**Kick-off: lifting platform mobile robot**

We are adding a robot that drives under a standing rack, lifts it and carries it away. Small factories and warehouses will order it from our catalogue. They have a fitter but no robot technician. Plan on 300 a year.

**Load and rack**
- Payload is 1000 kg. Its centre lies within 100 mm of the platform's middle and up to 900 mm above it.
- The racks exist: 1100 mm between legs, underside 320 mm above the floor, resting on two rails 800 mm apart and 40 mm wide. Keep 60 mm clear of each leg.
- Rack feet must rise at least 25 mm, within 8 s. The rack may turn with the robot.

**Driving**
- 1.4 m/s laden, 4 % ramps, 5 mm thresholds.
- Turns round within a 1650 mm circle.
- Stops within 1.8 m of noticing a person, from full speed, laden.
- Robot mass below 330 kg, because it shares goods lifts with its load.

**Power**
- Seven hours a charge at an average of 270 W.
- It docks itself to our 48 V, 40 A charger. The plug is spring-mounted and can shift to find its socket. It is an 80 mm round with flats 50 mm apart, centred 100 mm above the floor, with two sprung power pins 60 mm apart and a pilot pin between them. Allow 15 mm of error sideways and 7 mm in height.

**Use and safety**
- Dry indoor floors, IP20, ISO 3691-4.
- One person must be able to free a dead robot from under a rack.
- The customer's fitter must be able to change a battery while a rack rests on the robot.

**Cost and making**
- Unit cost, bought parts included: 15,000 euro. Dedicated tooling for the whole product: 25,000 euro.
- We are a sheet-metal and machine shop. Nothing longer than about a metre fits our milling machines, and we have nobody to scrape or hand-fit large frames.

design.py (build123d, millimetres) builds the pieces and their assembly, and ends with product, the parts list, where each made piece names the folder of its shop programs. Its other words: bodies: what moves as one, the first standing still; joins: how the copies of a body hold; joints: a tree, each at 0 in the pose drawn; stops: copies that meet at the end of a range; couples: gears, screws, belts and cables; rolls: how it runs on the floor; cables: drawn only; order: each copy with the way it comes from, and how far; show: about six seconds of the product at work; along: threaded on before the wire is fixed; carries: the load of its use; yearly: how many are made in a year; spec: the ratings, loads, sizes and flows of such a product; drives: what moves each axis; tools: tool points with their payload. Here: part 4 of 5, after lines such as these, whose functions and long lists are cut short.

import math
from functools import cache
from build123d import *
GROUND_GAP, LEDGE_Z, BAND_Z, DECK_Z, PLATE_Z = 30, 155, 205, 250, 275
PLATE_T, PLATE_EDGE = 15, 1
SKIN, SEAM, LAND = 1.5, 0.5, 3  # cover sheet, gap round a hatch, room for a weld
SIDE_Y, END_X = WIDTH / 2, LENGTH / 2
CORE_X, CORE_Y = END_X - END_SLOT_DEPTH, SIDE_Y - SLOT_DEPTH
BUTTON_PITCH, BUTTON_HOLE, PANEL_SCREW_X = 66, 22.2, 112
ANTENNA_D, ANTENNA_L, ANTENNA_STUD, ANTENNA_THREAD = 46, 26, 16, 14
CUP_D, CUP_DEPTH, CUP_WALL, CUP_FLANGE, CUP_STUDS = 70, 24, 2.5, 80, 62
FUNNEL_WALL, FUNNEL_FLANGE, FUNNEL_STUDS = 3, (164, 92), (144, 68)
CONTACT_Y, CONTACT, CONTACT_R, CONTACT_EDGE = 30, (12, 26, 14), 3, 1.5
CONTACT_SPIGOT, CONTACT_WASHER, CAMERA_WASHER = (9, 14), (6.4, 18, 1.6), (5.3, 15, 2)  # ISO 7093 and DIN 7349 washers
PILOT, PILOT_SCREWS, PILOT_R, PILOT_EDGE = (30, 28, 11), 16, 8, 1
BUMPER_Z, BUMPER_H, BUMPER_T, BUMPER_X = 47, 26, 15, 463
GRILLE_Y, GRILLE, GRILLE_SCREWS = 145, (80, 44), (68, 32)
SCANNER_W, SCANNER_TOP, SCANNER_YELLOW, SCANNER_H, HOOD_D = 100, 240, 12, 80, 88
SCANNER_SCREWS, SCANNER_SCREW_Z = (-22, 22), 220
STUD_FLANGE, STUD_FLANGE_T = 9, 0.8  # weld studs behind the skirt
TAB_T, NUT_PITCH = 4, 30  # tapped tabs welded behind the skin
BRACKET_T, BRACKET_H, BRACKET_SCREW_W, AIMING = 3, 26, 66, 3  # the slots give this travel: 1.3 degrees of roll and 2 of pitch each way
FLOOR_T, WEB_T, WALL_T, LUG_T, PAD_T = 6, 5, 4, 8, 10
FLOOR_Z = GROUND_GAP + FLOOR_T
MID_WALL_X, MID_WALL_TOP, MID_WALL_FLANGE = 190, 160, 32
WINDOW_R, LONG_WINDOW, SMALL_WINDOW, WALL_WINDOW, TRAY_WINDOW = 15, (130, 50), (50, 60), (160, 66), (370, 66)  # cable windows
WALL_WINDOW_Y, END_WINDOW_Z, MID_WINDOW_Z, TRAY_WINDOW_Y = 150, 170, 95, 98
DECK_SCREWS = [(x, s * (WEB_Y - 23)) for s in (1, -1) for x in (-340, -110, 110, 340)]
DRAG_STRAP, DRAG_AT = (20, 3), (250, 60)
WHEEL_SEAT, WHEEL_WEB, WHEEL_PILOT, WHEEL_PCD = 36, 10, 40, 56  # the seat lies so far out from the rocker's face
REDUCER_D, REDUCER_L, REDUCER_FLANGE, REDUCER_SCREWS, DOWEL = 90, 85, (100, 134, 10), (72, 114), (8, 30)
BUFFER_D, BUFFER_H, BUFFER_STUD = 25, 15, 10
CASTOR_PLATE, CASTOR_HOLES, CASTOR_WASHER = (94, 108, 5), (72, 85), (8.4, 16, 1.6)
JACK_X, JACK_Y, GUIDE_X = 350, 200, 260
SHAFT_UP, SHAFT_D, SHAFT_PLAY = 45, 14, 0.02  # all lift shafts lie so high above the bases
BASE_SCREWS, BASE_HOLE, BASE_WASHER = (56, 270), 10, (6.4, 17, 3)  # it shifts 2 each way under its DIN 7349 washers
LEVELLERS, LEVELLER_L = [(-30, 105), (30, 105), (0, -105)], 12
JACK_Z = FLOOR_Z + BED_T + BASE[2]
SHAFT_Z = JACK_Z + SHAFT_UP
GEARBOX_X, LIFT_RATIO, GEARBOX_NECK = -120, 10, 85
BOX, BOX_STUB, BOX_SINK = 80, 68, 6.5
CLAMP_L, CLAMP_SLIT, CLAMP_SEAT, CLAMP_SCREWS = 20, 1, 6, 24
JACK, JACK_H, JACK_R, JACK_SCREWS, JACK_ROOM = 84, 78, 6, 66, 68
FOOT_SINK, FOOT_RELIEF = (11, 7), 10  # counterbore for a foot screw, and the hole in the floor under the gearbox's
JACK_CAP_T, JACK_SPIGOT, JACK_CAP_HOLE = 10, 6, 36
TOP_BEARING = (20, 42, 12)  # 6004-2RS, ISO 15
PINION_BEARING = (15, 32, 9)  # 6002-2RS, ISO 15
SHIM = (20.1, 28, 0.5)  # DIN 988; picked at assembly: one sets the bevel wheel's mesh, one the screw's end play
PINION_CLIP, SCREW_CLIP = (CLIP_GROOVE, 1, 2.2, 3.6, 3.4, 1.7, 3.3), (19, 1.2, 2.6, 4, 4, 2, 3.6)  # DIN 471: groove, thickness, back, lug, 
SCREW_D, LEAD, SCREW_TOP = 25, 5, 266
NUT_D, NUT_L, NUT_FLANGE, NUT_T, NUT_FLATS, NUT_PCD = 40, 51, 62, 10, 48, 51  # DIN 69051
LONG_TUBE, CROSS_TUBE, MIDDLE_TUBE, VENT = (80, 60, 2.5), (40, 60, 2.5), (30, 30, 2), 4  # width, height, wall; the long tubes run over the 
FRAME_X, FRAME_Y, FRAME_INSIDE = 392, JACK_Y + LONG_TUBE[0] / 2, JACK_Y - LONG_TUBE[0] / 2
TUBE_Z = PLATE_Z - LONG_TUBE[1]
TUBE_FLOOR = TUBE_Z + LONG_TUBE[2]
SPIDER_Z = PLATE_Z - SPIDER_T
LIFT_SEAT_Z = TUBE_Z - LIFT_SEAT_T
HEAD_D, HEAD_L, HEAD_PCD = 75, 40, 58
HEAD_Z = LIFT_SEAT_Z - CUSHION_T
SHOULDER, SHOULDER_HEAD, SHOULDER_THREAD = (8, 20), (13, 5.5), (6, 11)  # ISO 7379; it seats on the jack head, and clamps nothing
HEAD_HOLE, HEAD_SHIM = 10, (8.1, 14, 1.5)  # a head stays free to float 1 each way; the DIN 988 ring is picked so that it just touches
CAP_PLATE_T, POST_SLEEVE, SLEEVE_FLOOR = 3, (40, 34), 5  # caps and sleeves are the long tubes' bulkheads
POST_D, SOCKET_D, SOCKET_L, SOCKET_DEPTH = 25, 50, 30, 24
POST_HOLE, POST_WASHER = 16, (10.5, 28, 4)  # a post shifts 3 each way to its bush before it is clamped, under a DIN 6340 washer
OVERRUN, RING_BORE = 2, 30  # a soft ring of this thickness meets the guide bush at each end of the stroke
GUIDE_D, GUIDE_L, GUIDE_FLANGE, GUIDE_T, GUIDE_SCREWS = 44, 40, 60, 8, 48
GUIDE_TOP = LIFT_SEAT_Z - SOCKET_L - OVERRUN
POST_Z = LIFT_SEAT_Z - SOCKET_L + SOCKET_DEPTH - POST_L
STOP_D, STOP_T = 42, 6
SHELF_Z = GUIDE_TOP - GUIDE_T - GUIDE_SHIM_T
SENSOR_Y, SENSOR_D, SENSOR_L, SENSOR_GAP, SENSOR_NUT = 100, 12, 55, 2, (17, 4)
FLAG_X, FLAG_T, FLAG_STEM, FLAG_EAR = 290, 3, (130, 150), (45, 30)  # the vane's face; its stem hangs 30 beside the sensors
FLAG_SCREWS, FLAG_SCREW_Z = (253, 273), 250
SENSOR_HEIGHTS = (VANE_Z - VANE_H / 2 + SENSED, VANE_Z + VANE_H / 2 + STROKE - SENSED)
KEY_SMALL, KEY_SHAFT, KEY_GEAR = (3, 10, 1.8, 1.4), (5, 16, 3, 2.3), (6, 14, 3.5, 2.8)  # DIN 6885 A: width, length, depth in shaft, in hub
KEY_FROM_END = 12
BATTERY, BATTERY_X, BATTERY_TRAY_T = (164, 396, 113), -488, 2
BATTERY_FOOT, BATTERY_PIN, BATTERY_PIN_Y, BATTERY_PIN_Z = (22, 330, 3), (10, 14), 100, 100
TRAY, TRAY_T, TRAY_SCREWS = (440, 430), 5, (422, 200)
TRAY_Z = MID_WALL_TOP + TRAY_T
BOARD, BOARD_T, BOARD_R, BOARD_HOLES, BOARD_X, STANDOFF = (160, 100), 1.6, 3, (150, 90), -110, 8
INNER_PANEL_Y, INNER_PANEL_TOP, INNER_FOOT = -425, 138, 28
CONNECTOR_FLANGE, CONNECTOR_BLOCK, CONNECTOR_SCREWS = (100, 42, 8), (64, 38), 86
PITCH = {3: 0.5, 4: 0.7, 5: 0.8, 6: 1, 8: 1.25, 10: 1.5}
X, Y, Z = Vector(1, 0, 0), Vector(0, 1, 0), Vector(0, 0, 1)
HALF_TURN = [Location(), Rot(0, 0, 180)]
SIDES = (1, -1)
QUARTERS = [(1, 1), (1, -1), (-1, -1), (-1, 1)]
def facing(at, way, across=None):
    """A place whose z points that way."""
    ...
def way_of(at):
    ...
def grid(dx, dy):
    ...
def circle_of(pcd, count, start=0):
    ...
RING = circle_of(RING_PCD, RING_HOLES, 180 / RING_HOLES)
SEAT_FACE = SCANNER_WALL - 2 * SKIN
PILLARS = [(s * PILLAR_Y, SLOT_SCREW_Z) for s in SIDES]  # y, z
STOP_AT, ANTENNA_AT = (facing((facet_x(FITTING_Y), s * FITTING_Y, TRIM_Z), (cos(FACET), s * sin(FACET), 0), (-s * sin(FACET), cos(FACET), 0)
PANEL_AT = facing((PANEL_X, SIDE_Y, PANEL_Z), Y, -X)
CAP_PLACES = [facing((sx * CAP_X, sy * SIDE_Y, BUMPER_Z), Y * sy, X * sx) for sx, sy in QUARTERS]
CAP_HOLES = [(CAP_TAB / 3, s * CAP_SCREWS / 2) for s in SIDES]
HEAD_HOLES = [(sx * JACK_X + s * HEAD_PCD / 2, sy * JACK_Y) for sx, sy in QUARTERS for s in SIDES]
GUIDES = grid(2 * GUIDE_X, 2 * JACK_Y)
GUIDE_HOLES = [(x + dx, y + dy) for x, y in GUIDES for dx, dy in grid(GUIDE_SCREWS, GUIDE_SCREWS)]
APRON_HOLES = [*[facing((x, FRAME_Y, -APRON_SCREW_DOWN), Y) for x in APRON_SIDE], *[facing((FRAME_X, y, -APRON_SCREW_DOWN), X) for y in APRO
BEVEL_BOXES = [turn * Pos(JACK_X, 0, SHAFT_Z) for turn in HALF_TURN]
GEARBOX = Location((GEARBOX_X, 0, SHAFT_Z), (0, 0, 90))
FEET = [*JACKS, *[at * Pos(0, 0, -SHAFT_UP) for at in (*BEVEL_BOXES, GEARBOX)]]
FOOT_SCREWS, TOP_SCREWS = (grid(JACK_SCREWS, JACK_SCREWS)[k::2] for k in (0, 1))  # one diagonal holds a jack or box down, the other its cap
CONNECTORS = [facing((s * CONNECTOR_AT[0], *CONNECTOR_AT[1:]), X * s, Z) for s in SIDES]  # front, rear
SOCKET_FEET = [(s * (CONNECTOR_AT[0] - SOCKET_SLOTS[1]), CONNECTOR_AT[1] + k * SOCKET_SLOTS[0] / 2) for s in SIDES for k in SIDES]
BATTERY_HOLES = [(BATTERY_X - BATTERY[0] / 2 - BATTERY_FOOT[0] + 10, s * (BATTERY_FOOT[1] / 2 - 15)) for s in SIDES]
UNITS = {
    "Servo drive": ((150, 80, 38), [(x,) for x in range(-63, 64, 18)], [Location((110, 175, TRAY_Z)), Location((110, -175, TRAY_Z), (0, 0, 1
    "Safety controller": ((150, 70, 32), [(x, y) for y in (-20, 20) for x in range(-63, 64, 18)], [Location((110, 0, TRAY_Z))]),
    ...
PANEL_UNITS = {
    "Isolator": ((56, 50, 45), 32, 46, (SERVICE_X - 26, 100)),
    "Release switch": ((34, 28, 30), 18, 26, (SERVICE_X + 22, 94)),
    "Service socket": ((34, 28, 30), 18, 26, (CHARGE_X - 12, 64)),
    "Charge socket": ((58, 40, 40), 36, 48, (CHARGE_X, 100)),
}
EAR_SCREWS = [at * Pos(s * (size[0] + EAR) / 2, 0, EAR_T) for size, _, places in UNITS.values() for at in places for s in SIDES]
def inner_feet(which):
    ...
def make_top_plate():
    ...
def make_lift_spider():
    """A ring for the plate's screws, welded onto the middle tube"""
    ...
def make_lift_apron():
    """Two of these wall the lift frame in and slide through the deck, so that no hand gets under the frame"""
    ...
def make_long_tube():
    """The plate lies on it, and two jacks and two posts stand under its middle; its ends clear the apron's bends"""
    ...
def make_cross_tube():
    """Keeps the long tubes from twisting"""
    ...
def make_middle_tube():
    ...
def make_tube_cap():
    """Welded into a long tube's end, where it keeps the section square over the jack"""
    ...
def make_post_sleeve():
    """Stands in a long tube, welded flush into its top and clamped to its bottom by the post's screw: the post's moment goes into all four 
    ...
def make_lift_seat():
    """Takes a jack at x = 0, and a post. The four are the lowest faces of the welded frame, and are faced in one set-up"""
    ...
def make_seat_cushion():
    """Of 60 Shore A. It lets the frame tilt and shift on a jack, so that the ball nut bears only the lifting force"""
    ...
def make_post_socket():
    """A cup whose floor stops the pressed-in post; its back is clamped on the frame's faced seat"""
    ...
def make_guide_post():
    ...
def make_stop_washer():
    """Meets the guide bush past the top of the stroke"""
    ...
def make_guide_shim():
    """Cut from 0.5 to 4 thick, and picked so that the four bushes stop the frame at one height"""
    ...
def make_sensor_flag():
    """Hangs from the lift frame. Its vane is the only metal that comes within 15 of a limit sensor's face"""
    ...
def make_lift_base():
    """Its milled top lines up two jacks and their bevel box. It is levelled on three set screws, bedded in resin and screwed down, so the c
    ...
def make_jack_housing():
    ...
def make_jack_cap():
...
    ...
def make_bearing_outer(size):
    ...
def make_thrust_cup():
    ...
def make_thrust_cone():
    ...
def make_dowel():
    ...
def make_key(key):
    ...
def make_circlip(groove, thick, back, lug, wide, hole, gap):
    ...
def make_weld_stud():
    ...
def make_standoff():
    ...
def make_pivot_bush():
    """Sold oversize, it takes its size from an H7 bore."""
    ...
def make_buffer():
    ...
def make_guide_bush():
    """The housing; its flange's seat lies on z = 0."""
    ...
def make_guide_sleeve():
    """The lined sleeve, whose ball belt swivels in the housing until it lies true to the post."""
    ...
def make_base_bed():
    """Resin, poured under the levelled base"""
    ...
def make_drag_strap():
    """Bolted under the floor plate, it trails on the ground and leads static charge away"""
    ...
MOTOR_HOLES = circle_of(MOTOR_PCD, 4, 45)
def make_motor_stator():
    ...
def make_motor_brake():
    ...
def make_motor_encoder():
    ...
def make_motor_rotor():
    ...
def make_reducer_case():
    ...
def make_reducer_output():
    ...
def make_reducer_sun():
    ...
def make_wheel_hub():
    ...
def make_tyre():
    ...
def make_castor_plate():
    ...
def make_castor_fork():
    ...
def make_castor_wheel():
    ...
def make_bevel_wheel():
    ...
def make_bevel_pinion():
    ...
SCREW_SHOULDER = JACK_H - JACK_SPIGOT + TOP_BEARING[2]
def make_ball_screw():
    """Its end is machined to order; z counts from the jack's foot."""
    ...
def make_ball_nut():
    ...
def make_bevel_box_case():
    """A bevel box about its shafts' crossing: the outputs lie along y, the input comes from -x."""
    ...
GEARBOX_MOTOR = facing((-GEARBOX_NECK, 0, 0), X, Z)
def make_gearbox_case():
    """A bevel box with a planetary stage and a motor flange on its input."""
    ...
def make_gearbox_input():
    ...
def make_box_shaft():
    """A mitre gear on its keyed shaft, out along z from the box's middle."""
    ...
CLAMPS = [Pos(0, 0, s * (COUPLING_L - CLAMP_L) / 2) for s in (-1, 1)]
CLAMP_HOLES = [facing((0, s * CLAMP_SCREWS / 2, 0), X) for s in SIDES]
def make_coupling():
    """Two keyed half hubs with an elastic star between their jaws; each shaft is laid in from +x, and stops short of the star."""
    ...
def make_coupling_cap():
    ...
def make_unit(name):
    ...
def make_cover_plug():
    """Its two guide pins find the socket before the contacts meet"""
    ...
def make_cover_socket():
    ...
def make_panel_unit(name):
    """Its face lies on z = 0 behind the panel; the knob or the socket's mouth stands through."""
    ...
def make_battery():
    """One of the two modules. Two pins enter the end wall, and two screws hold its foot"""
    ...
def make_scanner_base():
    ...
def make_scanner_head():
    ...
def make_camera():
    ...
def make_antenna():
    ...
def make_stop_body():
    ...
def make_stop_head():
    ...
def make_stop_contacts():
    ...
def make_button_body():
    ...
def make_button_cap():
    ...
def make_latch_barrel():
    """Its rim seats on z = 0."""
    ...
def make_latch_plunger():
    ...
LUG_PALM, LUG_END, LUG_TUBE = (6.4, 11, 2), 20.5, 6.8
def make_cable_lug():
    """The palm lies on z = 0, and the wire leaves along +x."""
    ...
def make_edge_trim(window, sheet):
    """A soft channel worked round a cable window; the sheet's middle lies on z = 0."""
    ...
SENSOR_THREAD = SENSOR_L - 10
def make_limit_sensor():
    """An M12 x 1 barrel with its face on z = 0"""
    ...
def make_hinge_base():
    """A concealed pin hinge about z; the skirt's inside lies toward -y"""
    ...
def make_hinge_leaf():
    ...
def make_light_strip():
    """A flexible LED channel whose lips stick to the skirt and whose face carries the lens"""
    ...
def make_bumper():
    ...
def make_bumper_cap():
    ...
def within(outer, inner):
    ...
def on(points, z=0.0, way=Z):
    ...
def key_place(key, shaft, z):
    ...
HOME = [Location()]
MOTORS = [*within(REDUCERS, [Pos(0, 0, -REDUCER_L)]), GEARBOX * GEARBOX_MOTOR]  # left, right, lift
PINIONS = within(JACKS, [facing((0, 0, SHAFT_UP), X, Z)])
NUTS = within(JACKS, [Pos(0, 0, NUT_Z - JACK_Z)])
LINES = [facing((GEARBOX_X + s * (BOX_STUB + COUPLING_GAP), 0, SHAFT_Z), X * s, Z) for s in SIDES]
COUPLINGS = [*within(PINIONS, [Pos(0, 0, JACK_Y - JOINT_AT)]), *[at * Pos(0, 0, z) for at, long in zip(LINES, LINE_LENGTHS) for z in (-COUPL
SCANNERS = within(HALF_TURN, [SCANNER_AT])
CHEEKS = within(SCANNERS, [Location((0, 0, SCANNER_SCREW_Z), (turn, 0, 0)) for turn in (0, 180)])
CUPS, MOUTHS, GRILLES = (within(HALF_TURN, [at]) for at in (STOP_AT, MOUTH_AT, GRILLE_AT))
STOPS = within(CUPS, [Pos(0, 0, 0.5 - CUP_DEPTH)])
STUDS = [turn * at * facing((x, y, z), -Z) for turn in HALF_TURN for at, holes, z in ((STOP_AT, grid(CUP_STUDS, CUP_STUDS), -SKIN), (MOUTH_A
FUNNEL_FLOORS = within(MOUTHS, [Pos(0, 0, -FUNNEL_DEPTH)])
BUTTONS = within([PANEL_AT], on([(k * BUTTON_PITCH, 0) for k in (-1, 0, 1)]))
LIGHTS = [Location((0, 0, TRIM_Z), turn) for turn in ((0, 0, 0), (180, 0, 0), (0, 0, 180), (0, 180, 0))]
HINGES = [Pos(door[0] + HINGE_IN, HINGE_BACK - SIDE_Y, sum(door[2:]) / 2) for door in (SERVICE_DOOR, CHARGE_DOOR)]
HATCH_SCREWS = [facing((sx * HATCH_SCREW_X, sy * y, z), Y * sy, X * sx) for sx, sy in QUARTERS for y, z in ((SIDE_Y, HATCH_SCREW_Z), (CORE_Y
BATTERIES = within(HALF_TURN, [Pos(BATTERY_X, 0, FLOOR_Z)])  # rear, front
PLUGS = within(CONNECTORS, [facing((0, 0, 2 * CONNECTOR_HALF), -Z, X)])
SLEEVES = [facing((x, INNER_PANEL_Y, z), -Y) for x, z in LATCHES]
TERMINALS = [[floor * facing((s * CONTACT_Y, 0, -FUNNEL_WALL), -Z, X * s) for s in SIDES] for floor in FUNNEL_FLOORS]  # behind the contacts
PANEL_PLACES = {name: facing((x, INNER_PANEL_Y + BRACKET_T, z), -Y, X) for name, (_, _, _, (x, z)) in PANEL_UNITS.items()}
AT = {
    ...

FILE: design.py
    "Bevel box case": BEVEL_BOXES,
    "Bevel box shaft": [*[facing((sx * JACK_X, 0, SHAFT_Z), Y * sy, Z) for sx, sy in QUARTERS], *[facing((s * JACK_X, 0, SHAFT_Z), X * -s, Z) for s in SIDES]],
    "Gearbox case": [GEARBOX],
    "Gearbox input": MOTORS[2:],
    "Gearbox shaft": [facing((GEARBOX_X, 0, SHAFT_Z), X * s, Z) for s in SIDES],
    "Long shaft": LINES[:1],
    "Short shaft": LINES[1:],
    "Shaft key": [*within(PINIONS, [key_place(KEY_SHAFT, SHAFT_D, COUPLING_KEY_Z)]), *[at * key_place(KEY_SHAFT, SHAFT_D, z) for at, long in zip(LINES, LINE_LENGTHS) for z in (KEY_FROM_END, long - KEY_FROM_END)]],
    "Coupling": COUPLINGS,
    "Coupling cap": within(COUPLINGS, CLAMPS),
    "Coupling screw": within(within(COUPLINGS, CLAMPS), within(CLAMP_HOLES, [Pos(0, 0, CLAMP_SEAT)])),
    "Foot screw": within(FEET[:4], on(FOOT_SCREWS, JACK_H + JACK_CAP_T - FOOT_SINK[1])) + within(FEET[4:], on(FOOT_SCREWS, SHAFT_UP + BOX / 2 - BOX_SINK)),
    "Jack hood": BEVEL_BOXES,
    "Shaft hood": BEVEL_BOXES,
    "Line hood": [Pos(0, 0, SHAFT_Z)],
    "Hood screw": within([*BEVEL_BOXES, GEARBOX], on(TOP_SCREWS, BOX / 2 + SKIN)),
    "Guide shim": on(GUIDES, SHELF_Z),
    "Guide bush": on(GUIDES, GUIDE_TOP - GUIDE_T),
    "Guide sleeve": on(GUIDES, GUIDE_TOP - GUIDE_T),

    "Guide screw": on(GUIDE_HOLES, GUIDE_TOP),
    "Guide post": on(GUIDES, POST_Z),
    "Stop washer": on(GUIDES, POST_Z - STOP_T),
    "Stop washer screw": on(GUIDES, POST_Z - STOP_T, -Z),
    "Lift buffer": [*on(GUIDES, POST_Z), *on(GUIDES, GUIDE_TOP)],
    "Limit sensor": [facing((FLAG_X - SENSOR_GAP, SENSOR_Y, z), X) for z in SENSOR_HEIGHTS],
    "Sensor nut": [facing((x, SENSOR_Y, z), X * s) for z in SENSOR_HEIGHTS for x, s in ((GUIDE_X, -1), (GUIDE_X + WALL_T, 1))],
    "Sensor flag": HOME,
    "Flag screw": [facing((x, FRAME_INSIDE - FLAG_T, FLAG_SCREW_Z), -Y) for x in FLAG_SCREWS],
    "Lift spider": [Pos(0, 0, SPIDER_Z)],
    "Long tube": within(HALF_TURN, [Pos(0, JACK_Y, PLATE_Z)]),
    "Cross tube": within(HALF_TURN, [Location((FRAME_X - CROSS_TUBE[0] / 2, 0, PLATE_Z), (0, 0, -90))]),
    "Middle tube": [Location((0, 0, SPIDER_Z), (0, 0, 90))],
    "Tube cap": [facing((sx * (FRAME_X - 2), sy * JACK_Y, PLATE_Z - LONG_TUBE[1] / 2), X * sx, Y) for sx, sy in QUARTERS],
    "Post sleeve": on(GUIDES, TUBE_FLOOR),
    "Lift seat": [Location((sx * JACK_X, sy * JACK_Y, TUBE_Z), (0, 0, 90 - 90 * sx)) for sx, sy in QUARTERS],
    "Seat cushion": within(NUTS, [Pos(0, 0, HEAD_L)]),
    "Post socket": on(GUIDES, LIFT_SEAT_Z - SOCKET_L),
    "Lift apron": within(HALF_TURN, [Pos(0, 0, PLATE_Z)]),
    "Apron screw": within(HALF_TURN, [Pos(0, 0, PLATE_Z) * at * Pos(0, 0, SKIN) for at in APRON_HOLES]),
    "Head shim": on(HEAD_HOLES, TUBE_FLOOR),
    "Head screw": on(HEAD_HOLES, HEAD_Z),
    "Post washer": on(GUIDES, TUBE_FLOOR + SLEEVE_FLOOR),
    "Post screw": on(GUIDES, TUBE_FLOOR + SLEEVE_FLOOR + POST_WASHER[2]),
    "Top plate": [Pos(0, 0, PLATE_Z)],
    "Ring screw": on(RING, PLATE_Z + PLATE_T),
    "Battery": within(BATTERIES, [Pos(0, 0, BATTERY_TRAY_T)]),
    "Battery screw": within(HALF_TURN, on(BATTERY_HOLES, FLOOR_Z + BATTERY_TRAY_T + BATTERY_FOOT[2])),
    "Drag strap": [Pos(*DRAG_AT)],
    "Drag screw": on([DRAG_AT], GROUND_GAP - DRAG_STRAP[1], -Z),
    "Tray": [Pos(0, 0, MID_WALL_TOP)],
    "Tray trim": [Pos(0, s * TRAY_WINDOW_Y, TRAY_Z - TRAY_T / 2) for s in SIDES],
    "Tray screw": on(grid(*TRAY_SCREWS), TRAY_Z),
    "Standoff": on(BOARD_POSTS, TRAY_Z),
    "Distribution board": [Pos(BOARD_X, 0, TRAY_Z + STANDOFF)],
    "Board screw": on(BOARD_POSTS, TRAY_Z + STANDOFF + BOARD_T),
    **{name: places for name, (_, _, places) in UNITS.items()},
    "Ear screw": EAR_SCREWS,
    "Socket bracket": CONNECTORS,
    "Socket bracket screw": on(SOCKET_FEET, FLOOR_Z + WALL_T),
    "Cover socket": CONNECTORS,
    "Plug plate": [Pos(at.position.X + s * WALL_T / 2, 0, 0) for at, s in zip(PLUGS, SIDES)],
    "Cover plug": PLUGS,
    "Connector screw": within([*CONNECTORS, *PLUGS], on([(s * CONNECTOR_SCREWS / 2, 0) for s in SIDES], CONNECTOR_FLANGE[2])),
    "Service panel": [Pos(0, INNER_PANEL_Y, 0)],
    "Charge panel": [Pos(0, INNER_PANEL_Y, 0)],
    "Bracket screw": on([*inner_feet("service"), *inner_feet("charge")], FLOOR_Z + BRACKET_T),
    **{name: [at] for name, at in PANEL_PLACES.items()},
    "Socket screw": [at * Pos(s * PANEL_UNITS[name][2] / 2, 0, BRACKET_T) for name, at in PANEL_PLACES.items() for s in SIDES],
    "Latch sleeve": SLEEVES,
    "Latch barrel": within(SLEEVES, [Pos(0, 0, SLEEVE_L)]),
    "Latch plunger": within(SLEEVES, [Pos(0, 0, SLEEVE_L)]),
    "Front skirt": HOME,
    "Rear skirt": HOME,
    "Ledge": within(HALF_TURN, [Pos(0, 0, LEDGE_Z)]),
    "Slot wall": HALF_TURN,
    "Nut tab": within(HATCH_SCREWS, [Pos(0, 0, -SKIN)]),
    "Nut plate": [PANEL_AT * facing((s * PANEL_SCREW_X, 0, -SKIN), Z, X * s) for s in SIDES],
    "Weld stud": STUDS,
    "Stud nut": [at * Pos(0, 0, CUP_WALL if k % 8 < 4 else FUNNEL_WALL) for k, at in enumerate(STUDS)],
    "Cover screw": within(HALF_TURN, [facing((CORE_X, y, z), X) for y, z in PILLARS]),
    "Service door": [Pos(0, -SIDE_Y, 0)],
    "Charge door": [Pos(0, -SIDE_Y, 0)],
    "Hinge base": HINGES,
    "Hinge leaf": HINGES,
    "Button panel": [PANEL_AT],
    "Panel screw": within([PANEL_AT], on(grid(2 * PANEL_SCREW_X, NUT_PITCH))),
    "Button body": BUTTONS,
    "Button cap": BUTTONS,
    "Reset ring": [BUTTONS[0] * Pos(0, 0, 0.2)],
    "Start ring": [BUTTONS[1] * Pos(0, 0, 0.2)],
    "Power ring": [BUTTONS[2] * Pos(0, 0, 0.2)],
    "Button nut": within(BUTTONS, [facing((0, 0, -SKIN), -Z)]),
    "Light strip": LIGHTS,
    "Light lens": LIGHTS,
    "Stop cup": CUPS,
    "Stop legend": within(STOPS, [Pos(0, 0, -0.5)]),
    "Stop body": STOPS,
    "Stop head": STOPS,
    "Stop nut": within(STOPS, [facing((0, 0, -0.5 - CUP_WALL), -Z)]),
    "Stop contacts": STOPS,
    "Antenna": within(HALF_TURN, [ANTENNA_AT]),
    "Antenna nut": within(HALF_TURN, [ANTENNA_AT * facing((0, 0, -SKIN), -Z)]),
    "Funnel": MOUTHS,
    "Dock contact": within(FUNNEL_FLOORS[:1], on([(s * CONTACT_Y, 0) for s in SIDES])),
    "Dock pilot": FUNNEL_FLOORS[:1],
    "Pilot screw": within(FUNNEL_FLOORS[:1], on([(0, s * PILOT_SCREWS / 2) for s in SIDES], PILOT[2] - PILOT_CBORE_DEPTH)),
    "Pilot nut": within(FUNNEL_FLOORS[:1], on([(0, s * PILOT_SCREWS / 2) for s in SIDES], -FUNNEL_WALL, -Z)),
    "Camera": FUNNEL_FLOORS[1:],
    "Contact washer": TERMINALS[0],
    "Cable lug": within(TERMINALS[0], [Pos(0, 0, CONTACT_WASHER[2])]),
    "Contact screw": within(TERMINALS[0], [Pos(0, 0, CONTACT_WASHER[2] + LUG_PALM[2])]),
    "Camera washer": TERMINALS[1],
    "Camera screw": within(TERMINALS[1], [Pos(0, 0, CAMERA_WASHER[2])]),
    "Grille": GRILLES,
    "Grille screw": within(GRILLES, on(grid(*GRILLE_SCREWS), SKIN)),
    "Bumper": within(HALF_TURN, [Pos(0, 0, BUMPER_Z)]),
    "Bumper cap": CAP_PLACES,
    "Bumper screw": within(CAP_PLACES, on(CAP_HOLES, 3)),
    "Scanner bracket": CHEEKS,
    "Scanner bracket screw": within(CHEEKS, [facing((SEAT_FACE + BRACKET_T, BRACKET_SCREW_W, 0), X)]),
    "Scanner base": SCANNERS,
    "Scanner head": SCANNERS,
    "Scanner screw": within(SCANNERS, [facing((u, s * (SCANNER_W / 2 + BRACKET_T), SCANNER_SCREW_Z), Y * s) for s in SIDES for u in SCANNER_SCREWS]),
    "Deck": [Pos(0, 0, DECK_Z)],
    "Band wall": HALF_TURN,
    "Long band floor": within(HALF_TURN, [Pos(0, 0, BAND_Z)]),
    "Short band floor": within(HALF_TURN, [Pos(0, 0, BAND_Z)]),
    "Corner backing": within(HALF_TURN, [Pos(0, 0, DECK_Z - SKIN)]),
    "Scanner wall": HALF_TURN,
    "Deck screw": on(DECK_SCREWS, DECK_Z),
    "Corner top": within(HALF_TURN, [Pos(0, 0, DECK_Z)]),
    "Corner wall": HALF_TURN,
    "Corner screw": within(HALF_TURN, on(COVER_HOLES, DECK_Z)),
    "Wheel hatch": HALF_TURN,
    "Hatch lip": HALF_TURN,
    "Hatch screw": HATCH_SCREWS,
}


def copies(piece, name):
    return [at * piece for at in AT[name]]


SCREWS = {  # kind, thread, length
    "Keeper screw": ("cap", 6, 12),
    "Block screw": ("cap", 8, 16),
    "Castor screw": ("cap", 8, 16),
    "Reducer screw": ("cap", 8, 20),
    "Motor screw": ("cap", 6, 16),
    "Wheel screw": ("cap", 8, 20),
    "Jack cap screw": ("cap", 6, 20),
    "Carrier screw": ("cap", 5, 16),
    "Pinion screw": ("button", 4, 8),
    "Nut screw": ("cap", 6, 20),
    "Coupling screw": ("cap", 4, 16),
    "Foot screw": ("cap", 6, 90),
    "Levelling screw": ("set", 8, LEVELLER_L),
    "Base screw": ("cap", 6, 25),
    "Guide screw": ("cap", 6, 20),
    "Stop washer screw": ("cap", 8, 20),
    "Flag screw": ("button", 5, 8),
    "Hood screw": ("button", 6, 10),
    "Apron screw": ("button", 4, 8),
    "Post screw": ("cap", 10, 45),
    "Ring screw": ("sunk", 8, 25),
    "Battery screw": ("cap", 5, 12),
    "Tray screw": ("cap", 4, 10),
    "Board screw": ("cap", 3, 6),
    "Ear screw": ("cap", 4, 8),
    "Bracket screw": ("cap", 5, 8),
    "Socket bracket screw": ("cap", 5, 10),
    "Connector screw": ("cap", 4, 12),
    "Socket screw": ("cap", 3, 10),
    "Cover screw": ("button", 5, 10),
    "Panel screw": ("button", 4, 6),
    "Pilot screw": ("cap", 3, 16),
    "Contact screw": ("cap", 6, 12),
    "Camera screw": ("cap", 5, 12),
    "Grille screw": ("tapping", 2.9, 6.5),
    "Bumper screw": ("tapping", 2.9, 9.5),
    "Scanner bracket screw": ("cap", 6, 10),
    "Scanner screw": ("cap", 5, 10),
    "Deck screw": ("button", 5, 8),
    "Corner screw": ("button", 3, 6),
    "Hatch screw": ("button", 4, 6),
    "Drag screw": ("button", 5, 8),
}

if __name__ == "__main__":
    assembly = Compound(children=[
        *copies(make_floor(), "Floor"),  # Floor
        *copies(make_lift_pad(), "Lift pad"),  # Lift pad
        *copies(make_left_web(), "Left web"),  # Left web
        *copies(make_right_web(), "Right web"),  # Right web
        *copies(make_end_wall(), "End wall"),  # End wall
        *copies(make_mid_wall(), "Mid wall"),  # Mid wall
        *copies(make_outrigger(), "Outrigger"),  # Outrigger
        *copies(make_pivot_lug(), "Pivot lug"),  # Pivot lug
        *copies(make_guide_shelf(), "Guide shelf"),  # Guide shelf
        *copies(make_sensor_leg(), "Sensor leg"),  # Sensor leg
        *copies(make_guide_leg(), "Guide leg"),  # Guide leg
        *copies(make_guide_cheek(), "Guide cheek"),  # Guide cheek
        *copies(make_castor_arm(), "Castor arm"),  # Castor arm
        *copies(make_castor_pad(), "Castor pad"),  # Castor pad
        *copies(make_cover_pillar(), "Cover pillar"),  # Cover pillar
        *copies(make_fork_pillar(), "Fork pillar"),  # Fork pillar
        *copies(make_scanner_arm(), "Scanner arm"),  # Scanner arm
        *copies(make_scanner_seat(), "Scanner seat"),  # Scanner seat
        *copies(make_battery_tray(), "Battery tray"),  # Battery tray
        *copies(make_edge_trim(LONG_WINDOW, WEB_T), "Long trim"),  # Long trim
        *copies(make_edge_trim(SMALL_WINDOW, WEB_T), "Small trim"),  # Small trim
        *copies(make_edge_trim(WALL_WINDOW, WALL_T), "Wall trim"),  # Wall trim
        *copies(make_rocker_arm(), "Rocker arm"),  # Rocker arm
        *copies(make_rocker_pad(), "Rocker pad"),  # Rocker pad
        *copies(make_rocker_rib(), "Rocker rib"),  # Rocker rib
        *copies(make_rocker_boss(), "Rocker boss"),  # Rocker boss
        *copies(make_pivot_bush(), "Pivot bush"),  # Pivot bush
        *copies(make_pivot_pin(), "Pivot pin"),  # Pivot pin
        *copies(make_keeper(), "Keeper"),  # Keeper
        *copies(make_screw(*SCREWS["Keeper screw"]), "Keeper screw"),  # Keeper screw
        *copies(make_buffer_block(), "Buffer block"),  # Buffer block
        *copies(make_buffer(), "Buffer"),  # Buffer
        *copies(make_screw(*SCREWS["Block screw"]), "Block screw"),  # Block screw
        *copies(make_castor_plate(), "Castor plate"),  # Castor plate
        *copies(make_castor_fork(), "Castor fork"),  # Castor fork
        *copies(make_castor_wheel(), "Castor wheel"),  # Castor wheel
        *copies(make_ring(*CASTOR_WASHER), "Castor washer"),  # Castor washer
        *copies(make_screw(*SCREWS["Castor screw"]), "Castor screw"),  # Castor screw
        *copies(make_reducer_case(), "Reducer case"),  # Reducer case
        *copies(make_reducer_output(), "Reducer output"),  # Reducer output
        *copies(make_reducer_sun(), "Reducer sun"),  # Reducer sun
        *copies(make_screw(*SCREWS["Reducer screw"]), "Reducer screw"),  # Reducer screw
        *copies(make_dowel(), "Reducer dowel"),  # Reducer dowel
        *copies(make_motor_stator(), "Motor stator"),  # Motor stator
        *copies(make_motor_brake(), "Motor brake"),  # Motor brake
        *copies(make_motor_encoder(), "Motor encoder"),  # Motor encoder
        *copies(make_motor_rotor(), "Motor rotor"),  # Motor rotor
        *copies(make_screw(*SCREWS["Motor screw"]), "Motor screw"),  # Motor screw
        *copies(make_wheel_hub(), "Wheel hub"),  # Wheel hub
        *copies(make_tyre(), "Tyre"),  # Tyre
        *copies(make_screw(*SCREWS["Wheel screw"]), "Wheel screw"),  # Wheel screw
        *copies(make_lift_base(), "Lift base"),  # Lift base
        *copies(make_screw(*SCREWS["Levelling screw"]), "Levelling screw"),  # Levelling screw
        *copies(make_base_bed(), "Base bed"),  # Base bed
        *copies(make_ring(*BASE_WASHER), "Base washer"),  # Base washer
        *copies(make_screw(*SCREWS["Base screw"]), "Base screw"),  # Base screw
        *copies(make_jack_housing(), "Jack housing"),  # Jack housing
        *copies(make_thrust_cup(), "Thrust cup"),  # Thrust cup
        *copies(make_thrust_cone(), "Thrust cone"),  # Thrust cone
        *copies(make_ball_screw(), "Ball screw"),  # Ball screw
        *copies(make_circlip(*SCREW_CLIP), "Screw circlip"),  # Screw circlip
        *copies(make_key(KEY_GEAR), "Gear key"),  # Gear key
        *copies(make_bevel_wheel(), "Bevel wheel"),  # Bevel wheel
        *copies(make_ring(*SHIM), "Jack shim"),  # Jack shim
        *copies(make_jack_spacer(), "Jack spacer"),  # Jack spacer
        *copies(make_bearing_inner(TOP_BEARING), "Top bearing inner"),  # Top bearing inner
        *copies(make_bearing_outer(TOP_BEARING), "Top bearing outer"),  # Top bearing outer
        *copies(make_jack_cap(), "Jack cap"),  # Jack cap
        *copies(make_screw(*SCREWS["Jack cap screw"]), "Jack cap screw"),  # Jack cap screw
        *copies(make_pinion_carrier(), "Pinion carrier"),  # Pinion carrier
        *copies(make_screw(*SCREWS["Carrier screw"]), "Carrier screw"),  # Carrier screw
        *copies(make_bearing_inner(PINION_BEARING), "Pinion bearing inner"),  # Pinion bearing inner
        *copies(make_bearing_outer(PINION_BEARING), "Pinion bearing outer"),  # Pinion bearing outer
        *copies(make_pinion_shaft(), "Pinion shaft"),  # Pinion shaft
        *copies(make_circlip(*PINION_CLIP), "Pinion circlip"),  # Pinion circlip
        *copies(make_key(KEY_SMALL), "Pinion key"),  # Pinion key
        *copies(make_bevel_pinion(), "Bevel pinion"),  # Bevel pinion
        *copies(make_ring(4.3, 12, 1), "Pinion washer"),  # Pinion washer
        *copies(make_screw(*SCREWS["Pinion screw"]), "Pinion screw"),  # Pinion screw
        *copies(make_ball_nut(), "Ball nut"),  # Ball nut
        *copies(make_jack_head(), "Jack head"),  # Jack head
        *copies(make_screw(*SCREWS["Nut screw"]), "Nut screw"),  # Nut screw
        *copies(make_bevel_box_case(), "Bevel box case"),  # Bevel box case
        *copies(make_box_shaft(), "Bevel box shaft"),  # Bevel box shaft
        *copies(make_gearbox_case(), "Gearbox case"),  # Gearbox case
        *copies(make_gearbox_input(), "Gearbox input"),  # Gearbox input
        *copies(make_box_shaft(), "Gearbox shaft"),  # Gearbox shaft
        *copies(make_long_shaft(), "Long shaft"),  # Long shaft
        *copies(make_short_shaft(), "Short shaft"),  # Short shaft
        *copies(make_key(KEY_SHAFT), "Shaft key"),  # Shaft key
        *copies(make_coupling(), "Coupling"),  # Coupling
        *copies(make_coupling_cap(), "Coupling cap"),  # Coupling cap
        *copies(make_screw(*SCREWS["Coupling screw"]), "Coupling screw"),  # Coupling screw
        *copies(make_screw(*SCREWS["Foot screw"]), "Foot screw"),  # Foot screw
        *copies(make_jack_hood(), "Jack hood"),  # Jack hood
        *copies(make_shaft_hood(), "Shaft hood"),  # Shaft hood
        *copies(make_line_hood(), "Line hood"),  # Line hood
        *copies(make_screw(*SCREWS["Hood screw"]), "Hood screw"),  # Hood screw
        *copies(make_guide_shim(), "Guide shim"),  # Guide shim
        *copies(make_guide_bush(), "Guide bush"),  # Guide bush
        *copies(make_guide_sleeve(), "Guide sleeve"),  # Guide sleeve
        *copies(make_screw(*SCREWS["Guide screw"]), "Guide screw"),  # Guide screw
        *copies(make_guide_post(), "Guide post"),  # Guide post
        *copies(make_stop_washer(), "Stop washer"),  # Stop washer
        *copies(make_screw(*SCREWS["Stop washer screw"]), "Stop washer screw"),  # Stop washer screw
        *copies(make_ring(RING_BORE, STOP_D, OVERRUN), "Lift buffer"),  # Lift buffer
        *copies(make_limit_sensor(), "Limit sensor"),  # Limit sensor
        *copies(make_nut(SENSOR_D, *SENSOR_NUT), "Sensor nut"),  # Sensor nut
        *copies(make_sensor_flag(), "Sensor flag"),  # Sensor flag
        *copies(make_screw(*SCREWS["Flag screw"]), "Flag screw"),  # Flag screw
        *copies(make_lift_spider(), "Lift spider"),  # Lift spider
        *copies(make_long_tube(), "Long tube"),  # Long tube
        *copies(make_cross_tube(), "Cross tube"),  # Cross tube
        *copies(make_middle_tube(), "Middle tube"),  # Middle tube
        *copies(make_tube_cap(), "Tube cap"),  # Tube cap
        *copies(make_post_sleeve(), "Post sleeve"),  # Post sleeve
        *copies(make_lift_seat(), "Lift seat"),  # Lift seat
        *copies(make_seat_cushion(), "Seat cushion"),  # Seat cushion
        *copies(make_post_socket(), "Post socket"),  # Post socket
        *copies(make_lift_apron(), "Lift apron"),  # Lift apron
        *copies(make_screw(*SCREWS["Apron screw"]), "Apron screw"),  # Apron screw
        *copies(make_ring(*HEAD_SHIM), "Head shim"),  # Head shim
        *copies(make_shoulder_screw(), "Head screw"),  # Head screw
        *copies(make_ring(*POST_WASHER), "Post washer"),  # Post washer
        *copies(make_screw(*SCREWS["Post screw"]), "Post screw"),  # Post screw
        *copies(make_top_plate(), "Top plate"),  # Top plate
        *copies(make_screw(*SCREWS["Ring screw"]), "Ring screw"),  # Ring screw
        *copies(make_battery(), "Battery"),  # Battery
        *copies(make_screw(*SCREWS["Battery screw"]), "Battery screw"),  # Battery screw
        *copies(make_drag_strap(), "Drag strap"),  # Drag strap
        *copies(make_screw(*SCREWS["Drag screw"]), "Drag screw"),  # Drag screw
        *copies(make_tray(), "Tray"),  # Tray
        *copies(make_edge_trim(TRAY_WINDOW, TRAY_T), "Tray trim"),  # Tray trim
        *copies(make_screw(*SCREWS["Tray screw"]), "Tray screw"),  # Tray screw
        *copies(make_standoff(), "Standoff"),  # Standoff
        *copies(make_distribution_board(), "Distribution board"),  # Distribution board
        *copies(make_screw(*SCREWS["Board screw"]), "Board screw"),  # Board screw
        *copies(make_unit("Servo drive"), "Servo drive"),  # Servo drive
        *copies(make_unit("Safety controller"), "Safety controller"),  # Safety controller
        *copies(make_unit("Radio"), "Radio"),  # Radio
        *copies(make_unit("Navigation controller"), "Navigation controller"),  # Navigation controller
        *copies(make_unit("Speaker"), "Speaker"),  # Speaker
        *copies(make_unit("Contactor"), "Contactor"),  # Contactor
        *copies(make_unit("Precharge relay"), "Precharge relay"),  # Precharge relay
        *copies(make_unit("Fuse"), "Fuse"),  # Fuse
        *copies(make_unit("Bus block"), "Bus block"),  # Bus block
        *copies(make_unit("Converter"), "Converter"),  # Converter
        *copies(make_unit("Brake resistor"), "Brake resistor"),  # Brake resistor
        *copies(make_unit("Standby battery"), "Standby battery"),  # Standby battery
        *copies(make_socket_bracket(), "Socket bracket"),  # Socket bracket
        *copies(make_screw(*SCREWS["Socket bracket screw"]), "Socket bracket screw"),  # Socket bracket screw
        *copies(make_cover_socket(), "Cover socket"),  # Cover socket
        *copies(make_plug_plate(), "Plug plate"),  # Plug plate
        *copies(make_cover_plug(), "Cover plug"),  # Cover plug
        *copies(make_screw(*SCREWS["Connector screw"]), "Connector screw"),  # Connector screw
        *copies(make_screw(*SCREWS["Ear screw"]), "Ear screw"),  # Ear screw
        *copies(make_service_panel(), "Service panel"),  # Service panel
        *copies(make_charge_panel(), "Charge panel"),  # Charge panel
        *copies(make_screw(*SCREWS["Bracket screw"]), "Bracket screw"),  # Bracket screw
        *copies(make_panel_unit("Isolator"), "Isolator"),  # Isolator
        *copies(make_panel_unit("Release switch"), "Release switch"),  # Release switch
        *copies(make_panel_unit("Service socket"), "Service socket"),  # Service socket
        *copies(make_panel_unit("Charge socket"), "Charge socket"),  # Charge socket
        *copies(make_screw(*SCREWS["Socket screw"]), "Socket screw"),  # Socket screw
        *copies(make_latch_sleeve(), "Latch sleeve"),  # Latch sleeve
        *copies(make_latch_barrel(), "Latch barrel"),  # Latch barrel
        *copies(make_latch_plunger(), "Latch plunger"),  # Latch plunger
        *copies(make_front_skirt(), "Front skirt"),  # Front skirt
        *copies(make_rear_skirt(), "Rear skirt"),  # Rear skirt
        *copies(make_ledge(), "Ledge"),  # Ledge
        *copies(make_slot_wall(), "Slot wall"),  # Slot wall
        *copies(make_nut_tab(), "Nut tab"),  # Nut tab
        *copies(make_nut_plate(), "Nut plate"),  # Nut plate
        *copies(make_weld_stud(), "Weld stud"),  # Weld stud
        *copies(make_nut(4, 7, 4.6, 10), "Stud nut"),  # Stud nut
        *copies(make_screw(*SCREWS["Cover screw"]), "Cover screw"),  # Cover screw
        *copies(make_service_door(), "Service door"),  # Service door
        *copies(make_charge_door(), "Charge door"),  # Charge door
        *copies(make_hinge_base(), "Hinge base"),  # Hinge base
        *copies(make_hinge_leaf(), "Hinge leaf"),  # Hinge leaf
        *copies(make_button_panel(), "Button panel"),  # Button panel
        *copies(make_screw(*SCREWS["Panel screw"]), "Panel screw"),  # Panel screw
        *copies(make_button_body(), "Button body"),  # Button body
        *copies(make_button_cap(), "Button cap"),  # Button cap
        *copies(make_ring(17.2, 21.5, 2), "Reset ring"),  # Reset ring
        *copies(make_ring(17.2, 21.5, 2), "Start ring"),  # Start ring
        *copies(make_ring(17.2, 21.5, 2), "Power ring"),  # Power ring
        *copies(make_nut(22, 25, 3), "Button nut"),  # Button nut
        *copies(make_light_strip(), "Light strip"),  # Light strip
        *copies(make_light_lens(), "Light lens"),  # Light lens
        *copies(make_stop_cup(), "Stop cup"),  # Stop cup
        *copies(make_ring(22.3, 60, 0.5), "Stop legend"),  # Stop legend
        *copies(make_stop_body(), "Stop body"),  # Stop body
        *copies(make_stop_head(), "Stop head"),  # Stop head
        *copies(make_nut(22, 27, 6), "Stop nut"),  # Stop nut
        *copies(make_stop_contacts(), "Stop contacts"),  # Stop contacts
        *copies(make_antenna(), "Antenna"),  # Antenna
        *copies(make_nut(ANTENNA_STUD, 19, 2.8), "Antenna nut"),  # Antenna nut
        *copies(make_funnel(), "Funnel"),  # Funnel
        *copies(make_dock_contact(), "Dock contact"),  # Dock contact
        *copies(make_dock_pilot(), "Dock pilot"),  # Dock pilot
        *copies(make_screw(*SCREWS["Pilot screw"]), "Pilot screw"),  # Pilot screw
        *copies(make_nut(3, 5.5, 2.4), "Pilot nut"),  # Pilot nut
        *copies(make_camera(), "Camera"),  # Camera
        *copies(make_ring(*CONTACT_WASHER), "Contact washer"),  # Contact washer
        *copies(make_cable_lug(), "Cable lug"),  # Cable lug
        *copies(make_screw(*SCREWS["Contact screw"]), "Contact screw"),  # Contact screw
        *copies(make_ring(*CAMERA_WASHER), "Camera washer"),  # Camera washer
        *copies(make_screw(*SCREWS["Camera screw"]), "Camera screw"),  # Camera screw
        *copies(make_grille(), "Grille"),  # Grille
        *copies(make_screw(*SCREWS["Grille screw"]), "Grille screw"),  # Grille screw
        *copies(make_bumper(), "Bumper"),  # Bumper
        *copies(make_bumper_cap(), "Bumper cap"),  # Bumper cap
        *copies(make_screw(*SCREWS["Bumper screw"]), "Bumper screw"),  # Bumper screw
        *copies(make_scanner_bracket(), "Scanner bracket"),  # Scanner bracket
        *copies(make_screw(*SCREWS["Scanner bracket screw"]), "Scanner bracket screw"),  # Scanner bracket screw
        *copies(make_scanner_base(), "Scanner base"),  # Scanner base
        *copies(make_scanner_head(), "Scanner head"),  # Scanner head
        *copies(make_screw(*SCREWS["Scanner screw"]), "Scanner screw"),  # Scanner screw

        *copies(make_deck(), "Deck"),  # Deck
        *copies(make_band_wall(), "Band wall"),  # Band wall
        *copies(make_long_band_floor(), "Long band floor"),  # Long band floor
        *copies(make_short_band_floor(), "Short band floor"),  # Short band floor
        *copies(make_corner_backing(), "Corner backing"),  # Corner backing
        *copies(make_scanner_wall(), "Scanner wall"),  # Scanner wall
        *copies(make_screw(*SCREWS["Deck screw"]), "Deck screw"),  # Deck screw
        *copies(make_corner_top(), "Corner top"),  # Corner top
        *copies(make_corner_wall(), "Corner wall"),  # Corner wall
        *copies(make_screw(*SCREWS["Corner screw"]), "Corner screw"),  # Corner screw
        *copies(make_wheel_hatch(), "Wheel hatch"),  # Wheel hatch
        *copies(make_hatch_lip(), "Hatch lip"),  # Hatch lip
        *copies(make_screw(*SCREWS["Hatch screw"]), "Hatch screw"),  # Hatch screw
    ])


# ======== The product
def each(*names):
    return [f"{name}-{k + 1}" for name in names for k in range(len(AT[name]))]


def some(name, *numbers):
    return [f"{name}-{k}" for k in numbers]


def share(k, of, *names):
    """The copies that belong to the k-th of so many like units."""
    return [f"{name}-{(k - 1) * (len(AT[name]) // of) + i + 1}" for name in names for i in range(len(AT[name]) // of)]


def place_of(copy):
    name, _, number = copy.rpartition("-")
    return AT[name][int(number) - 1]


def xyz(vector):
    return [round(v, 4) + 0.0 for v in Vector(vector)]


def put(names, way=Z, travel=300, **more):
    return {"put": [names] if isinstance(names, str) else names, "from": xyz(way), "travel": travel, **more}


def axial(names, sign=1, travel=30):
    """Steps that bring copies in along their own z, those of one direction together."""
    ways = {}
    for copy in names:
        ways.setdefault(tuple(xyz(way_of(place_of(copy)) * sign)), []).append(copy)
    return [put(group, way, travel) for way, group in ways.items()]


def group(name, first, *steps):
    return {"group": name, "steps": [{"put": [first] if isinstance(first, str) else first}, *steps]}


def thread(male, d, pitch, start, end):
    return {"male": male, "d": d, "pitch": pitch, "from": xyz(start), "to": xyz(end)}


def holes(d, depth, places):
    return [thread(False, d, PITCH[d], at.position, at.position - way_of(at) * depth) for at in places]


def made(name, material, finish):
    return {name: {"folder": name.lower().replace(" ", "_"), "material": material, "finish": finish}}


def bought(name, sold_as, material, finish, grams, threads=None, **more):
    return {name: {"bought": sold_as, "material": material, "finish": finish, "grams": grams, **({"threads": threads} if threads else {}), **more}}


GREY, FRAME_PAINT, PLATE_PAINT = "#6f7274 paint", "#2b2d30 paint", "#3a3a3b paint"
MADE = [
    (["Floor", "Lift pad", "Left web", "Right web", "End wall", "Mid wall", "Outrigger", "Pivot lug", "Guide shelf", "Sensor leg", "Guide leg", "Guide cheek", "Castor arm", "Castor pad", "Scanner arm",
      "Scanner seat", "Rocker arm", "Rocker pad", "Rocker rib", "Rocker boss", "Lift spider", "Lift seat"], "structural steel S355", FRAME_PAINT),
    (["Cover pillar", "Fork pillar", "Battery tray", "Long tube", "Cross tube", "Middle tube", "Tube cap", "Post sleeve", "Service panel", "Charge panel", "Latch sleeve", "Socket bracket"], "mild steel S235", FRAME_PAINT),
    (["Jack hood", "Shaft hood", "Line hood", "Lift apron"], "steel DC01", FRAME_PAINT),
    (["Front skirt", "Rear skirt", "Ledge", "Slot wall", "Nut tab", "Nut plate", "Plug plate", "Service door", "Charge door", "Button panel", "Grille", "Deck", "Scanner wall", "Band wall", "Long band floor",
      "Short band floor", "Corner backing", "Corner top", "Corner wall", "Wheel hatch", "Hatch lip", "Scanner bracket"], "steel DC01", GREY),
    (["Keeper", "Stop washer", "Guide shim", "Sensor flag", "Post socket"], "mild steel S235", "zinc steel"),
    (["Pivot pin", "Pinion shaft"], "alloy steel 42CrMo4", "blackened steel"),
    (["Long shaft", "Short shaft", "Jack spacer"], "steel C45", "blackened steel"),
    (["Guide post"], "hardened shaft steel", "ground steel"),
    (["Lift base", "Jack housing", "Jack cap", "Pinion carrier", "Jack head", "Buffer block"], "aluminium 6061-T6", "aluminium"),
    (["Top plate"], "aluminium 6061-T6", PLATE_PAINT),
    (["Tray"], "aluminium 5052-H32", "aluminium"),
    (["Funnel", "Stop cup"], "PC-ABS V0", "black plastic"),
    (["Light lens"], "acrylic", "#10c0ff plastic"),
    (["Seat cushion"], "rubber NBR", "black rubber"),
    (["Dock contact", "Dock pilot"], "copper", "copper"),
    (["Distribution board"], "FR4", "green plastic"),
]
STANDARD = {"cap": "ISO4762 M", "button": "ISO7380 M", "sunk": "ISO10642 M", "set": "ISO4026 M", "tapping": "TAPPING "}
SERVO = "brushless servo motor 48 V 750 W 3000 rpm 2.4 N m, 80 mm flange, with 24 V 4 N m spring brake rated for emergency stops of 1 kJ, and absolute encoder with a separate safety channel"
REDUCER = "planetary wheel reducer 20:1, 150 N m, flange output on its own bearings, 6 kN, with lip seal"
GEARBOX_NAME = "bevel planetary gearbox 10:1, two opposed output shafts, 40 N m"
BEVEL_BOX = "bevel gearbox 1:1, two opposed output shafts, 25 N m"
BALL_SCREW = "ball screw and nut 25 x 5, thread 130 long, 16.9 kN"
CASTOR = "twin-wheel swivel castor, top plate 108 x 94, 2 x 75 x 24 polyurethane, trail 40, 400 kg"
COUPLING = "jaw coupling 36 x 56 with half-shell clamping hubs, bores 14 with keyways, 12 N m"
CONNECTOR = "floating docking frame 100 x 42 for four modules of 14.6: 2 x 70 A, 17 signal pins, coaxial and USB"
GUIDE_UNIT = "self-aligning flanged slide bearing 25 x 44 x 40: PTFE-lined sleeve in a ball seat, 3 degrees, 4 kN"
DRIVE_WHEEL = "drive wheel 200 x 50, polyurethane on steel, 600 kg"
SCANNER = "safety laser scanner 24 V 4 W, 275 degrees, 3 m field"
STOP = "emergency stop button 22 mm, short 38 mm head, twist release, 2 NC"
BUTTON = "push button 22 mm with light ring, 24 V 5 A"
LATCH = "magnetic push latch 12 x 50, drill-in, 20 mm travel"
HINGE = "concealed weld-on pin hinge 36 mm"
BOX_THREADS = holes(6, 14, on(TOP_SCREWS, BOX / 2))
MOTOR_THREADS = on(MOTOR_HOLES, 0, -Z)
BOUGHT = [
    bought("Pivot bush", "flanged composite bush 25 x 28 x 21.5, flange 35", "mild steel strip with sintered bronze and PTFE lining", "tin-plated steel", 24),
    bought("Buffer", "polyurethane buffer 25 x 15, 90 Shore A, with M6 stud, 4 kN", "TPU", "black rubber", 16, [thread(True, 6, 1, (0, 0, 0), (0, 0, BUFFER_STUD))]),
    *[bought(f"{name} trim", "edge trim for sheet of 4 to 5, cut to length", "rubber EPDM", "black rubber", grams) for name, grams in (("Long", 8), ("Small", 5), ("Wall", 12), ("Tray", 17))],
    {"Castor washer": {"bought": "ISO7089 M8"}},
    bought("Castor plate", CASTOR, "steel", "zinc steel", 620),
    bought("Castor fork", CASTOR, "steel", "zinc steel", 780),
    bought("Castor wheel", CASTOR, "polyurethane on cast iron", "#3c3c3c plastic", 410),
    bought("Reducer case", REDUCER, "steel", "blackened steel", 2400, holes(6, 12, within([Pos(0, 0, -REDUCER_L)], MOTOR_THREADS))),
    bought("Reducer output", REDUCER, "steel", "steel", 1500, holes(8, 16, on(circle_of(WHEEL_PCD, 6), WHEEL_SEAT))),
    bought("Reducer sun", REDUCER, "steel", "steel", 180),
    {"Reducer dowel": {"bought": f"ISO2338 {DOWEL[0]}x{DOWEL[1]}"}},
    bought("Motor stator", SERVO, "aluminium and electrical steel", "black paint", 1900),
    bought("Motor brake", SERVO, "steel", "blackened steel", 650),
    bought("Motor encoder", SERVO, "PA6-GF30", "#b02018 plastic", 130),
    bought("Motor rotor", SERVO, "steel", "steel", 920),
    bought("Wheel hub", DRIVE_WHEEL, "steel", "zinc steel", 2950),
    bought("Tyre", DRIVE_WHEEL, "polyurethane", "#3c3c3c plastic", 520),
    bought("Thrust cup", "taper roller bearing 30204, 20 x 47 x 15.25", "bearing steel 100Cr6", "ground steel", 40),
    bought("Thrust cone", "taper roller bearing 30204, 20 x 47 x 15.25", "bearing steel 100Cr6", "ground steel", 80),
    bought("Ball screw", BALL_SCREW, "bearing steel", "bright steel", 720, [thread(True, SCREW_D, LEAD, (0, 0, SCREW_SHOULDER), (0, 0, SCREW_TOP - JACK_Z))]),
    bought("Ball nut", BALL_SCREW, "bearing steel", "grey steel", 368, [thread(False, SCREW_D, LEAD, (0, 0, -NUT_T), (0, 0, NUT_L - NUT_T))]),
    bought("Screw circlip", "shaft circlip DIN 471 20 x 1.2, groove 19 x 1.3", "spring steel", "blackened steel", 1.3),
    bought("Pinion circlip", "shaft circlip DIN 471 15 x 1, groove 14.3 x 1.1", "spring steel", "blackened steel", 0.7),
    *[bought(name, f"parallel key DIN6885 A {key[0]} x {key[0]} x {key[1]}, steel C45", "steel C45", "bright steel", grams) for name, key, grams in (("Gear key", KEY_GEAR, 3.6), ("Pinion key", KEY_SMALL, 0.7), ("Shaft key", KEY_SHAFT, 2.9))],
    bought("Bevel wheel", "hardened bevel gear, module 2, 30 teeth, bore 20 with keyway", "case-hardening steel 16MnCr5", "blackened steel", 190),
    bought("Bevel pinion", "hardened bevel gear, module 2, 15 teeth, bore 10 with keyway", "case-hardening steel 16MnCr5", "blackened steel", 65),
    *[{f"{name} {ring}": {"bought": sold_as}} for name, sold_as in (("Top bearing", "BEARING 6004"), ("Pinion bearing", "BEARING 6002")) for ring in ("inner", "outer")],
    bought("Jack shim", "shim ring DIN 988 20 x 28 x 0.5", "steel", "bright steel", 1.2),
    bought("Pinion washer", "large washer ISO 7093 M4", "steel", "zinc steel", 0.8),
    bought("Bevel box case", BEVEL_BOX, "aluminium", "#4a6a8a paint", 1150, BOX_THREADS),
    bought("Bevel box shaft", BEVEL_BOX, "steel", "steel", 160),
    bought("Gearbox case", GEARBOX_NAME, "aluminium", "#4a6a8a paint", 2100, BOX_THREADS + holes(6, 12, within([GEARBOX_MOTOR], MOTOR_THREADS))),
    bought("Gearbox input", GEARBOX_NAME, "steel", "steel", 290),
    bought("Gearbox shaft", GEARBOX_NAME, "steel", "steel", 160),
    bought("Coupling", COUPLING, "aluminium", "aluminium", 85, holes(4, 12, within(CLAMPS, CLAMP_HOLES))),
    bought("Coupling cap", COUPLING, "aluminium", "aluminium", 18),
    bought("Base bed", "epoxy resin for chocking, poured, 90 MPa", "resin", "orange plastic", 205),
    bought("Base washer", "heavy washer DIN 7349 M6, 17 x 3", "steel", "zinc steel", 4.6),
    bought("Head screw", "shoulder screw 8 x 20, M6, ISO 7379, 12.9", "alloy steel 12.9", "blackened steel", 15, [thread(True, 6, 1, (0, 0, 0), (0, 0, -SHOULDER_THREAD[1]))]),
    bought("Head shim", "shim ring DIN 988 8 x 14 x 1.5", "steel", "bright steel", 1.2),
    bought("Post washer", "hardened clamping washer DIN 6340 M10, 28 x 4", "steel", "blackened steel", 16.6),
    bought("Guide bush", GUIDE_UNIT, "steel", "zinc steel", 310),
    bought("Guide sleeve", GUIDE_UNIT, "bronze with PTFE lining", "bronze", 110),
    bought("Lift buffer", "self-adhesive buffer ring 30 x 42 x 2", "rubber NBR", "black rubber", 1.7),
    bought("Drag strap", "antistatic drag strap 20 x 3", "rubber EPDM", "black rubber", 8),
    bought("Limit sensor", "inductive safety sensor M12, flush, 24 V, 4 mm, two monitored outputs, PL d", "brass", "nickel", 30, [thread(True, SENSOR_D, 1, (0, 0, 0), (0, 0, -SENSOR_THREAD))]),
    bought("Sensor nut", "hex lock nut M12x1", "brass", "nickel", 4, [thread(False, SENSOR_D, 1, (0, 0, 0), (0, 0, SENSOR_NUT[1]))]),
    bought("Latch barrel", LATCH, "acetal (POM)", "grey plastic", 4.7),
    bought("Latch plunger", LATCH, "acetal (POM)", "white plastic", 2.9),
    bought("Battery", "lithium iron phosphate battery module 25.6 V 40 Ah, for two in series, with management board, protection, fuse and thermistors", "steel case", "#24408c paint", 11000),
    bought("Standoff", "male-female hexagon standoff M3 x 8 + 6", "brass", "brass", 1.6, [thread(True, 3, 0.5, (0, 0, 0), (0, 0, -6)), thread(False, 3, 0.5, (0, 0, STANDOFF), (0, 0, STANDOFF - 6))]),
    bought("Servo drive", "servo drive 48 V, 30 A, 70 A peak, CAN, safe stop 1, safe torque off, safe brake control, 24 V logic and brake supply, brake release input, dynamic brake", "aluminium", "black paint", 520),
    bought("Safety controller", "two-channel safety controller 24 V 5 W with three encoder inputs for safe speed, direction and ramp, delayed outputs and contactor monitoring", "PC", "yellow plastic", 350),
    bought("Radio", "roaming Wi-Fi client 24 V 5 W", "aluminium", "grey paint", 260),
    bought("Navigation controller", "navigation controller 24 V 20 W with inertial sensor", "aluminium", "aluminium", 950),
    bought("Speaker", "boxed loudspeaker 8 ohm 5 W", "ABS", "black plastic", 140),
    bought("Contactor", "DC contactor 48 V 150 A with mirror contact, coil 24 V 3 W", "PBT-GF30", "black plastic", 380),
    bought("Precharge relay", "precharge module 48 V: relay with 24 V coil, 47 ohm 25 W resistor and 2 A fuse", "PBT-GF30", "grey plastic", 120),
    bought("Standby battery", "standby battery 24 V 2 Ah, nickel-metal hydride, with trickle charger and 3 A fuse", "ABS", "black plastic", 650),
    bought("Cover socket", f"{CONNECTOR}; socket side", "PC", "grey plastic", 110),
    bought("Cover plug", f"{CONNECTOR}; pin side", "PC", "grey plastic", 110),
    bought("Fuse", "fuse 100 A 80 V in a covered holder", "PC", "#b02018 plastic", 110),
    bought("Bus block", "covered three-pole distribution block 175 A with branch fuses", "PA6", "grey plastic", 330),
    bought("Converter", "DC-DC converter 48 V to 24 V 10 A", "aluminium", "aluminium", 620),
    bought("Brake resistor", "aluminium-housed braking resistor 2 ohm 100 W, 2 kJ a stop", "aluminium", "gold", 190),
    *[bought(name, sold_as, "PA6-GF30", finish, grams, holes(3, 8, on([(s * PANEL_UNITS[name][2] / 2, 0) for s in SIDES]))) for name, sold_as, finish, grams in (
        ("Isolator", "battery isolator switch 48 V 150 A", "#b02018 plastic", 210), ("Release switch", "rotary switch 24 V 3 A: wheels free, run, and spring-return lower", "black plastic", 35),
        ("Service socket", "Ethernet panel socket RJ45", "black plastic", 25), ("Charge socket", "charging panel socket 48 V 50 A, touch-proof", "grey plastic", 90))],
    bought("Weld stud", "capacitor-discharge weld stud M4 x 8 with a 9 mm flange, steel 4.8, copper plated", "steel", "copper", 1.3, [thread(True, 4, 0.7, (0, 0, STUD_FLANGE_T), (0, 0, 8))]),
    bought("Stud nut", "flange nut DIN 6923 M4", "steel", "zinc steel", 1.3, [thread(False, 4, 0.7, (0, 0, 0), (0, 0, 4.6))]),
    bought("Hinge base", HINGE, "steel", GREY, 26),
    bought("Hinge leaf", HINGE, "steel", GREY, 7),
    bought("Button body", BUTTON, "stainless steel 304", "stainless steel", 29, [thread(True, 22, 1, (0, 0, 0), (0, 0, -16))]),
    bought("Button cap", BUTTON, "stainless steel 304", "stainless steel", 4),
    *[bought(name, BUTTON, "PC", finish, 0.3) for name, finish in (("Reset ring", "#60e080 plastic"), ("Start ring", "#40c8e0 plastic"), ("Power ring", "white plastic"))],
    bought("Button nut", "hex lock nut M22x1", "brass", "nickel", 5, [thread(False, 22, 1, (0, 0, 0), (0, 0, 3))]),
    bought("Light strip", "flexible LED strip 24 V 2 W in a self-adhesive channel", "TPU", "white plastic", 30),
    bought("Stop legend", "yellow legend disc 60 mm for a stop button", "PVC", "yellow plastic", 2),
    bought("Stop body", STOP, "PA6", "black plastic", 14, [thread(True, 22, 1.5, (0, 0, -0.5), (0, 0, -13))]),
    bought("Stop head", STOP, "PA6", "#e01818 plastic", 14),
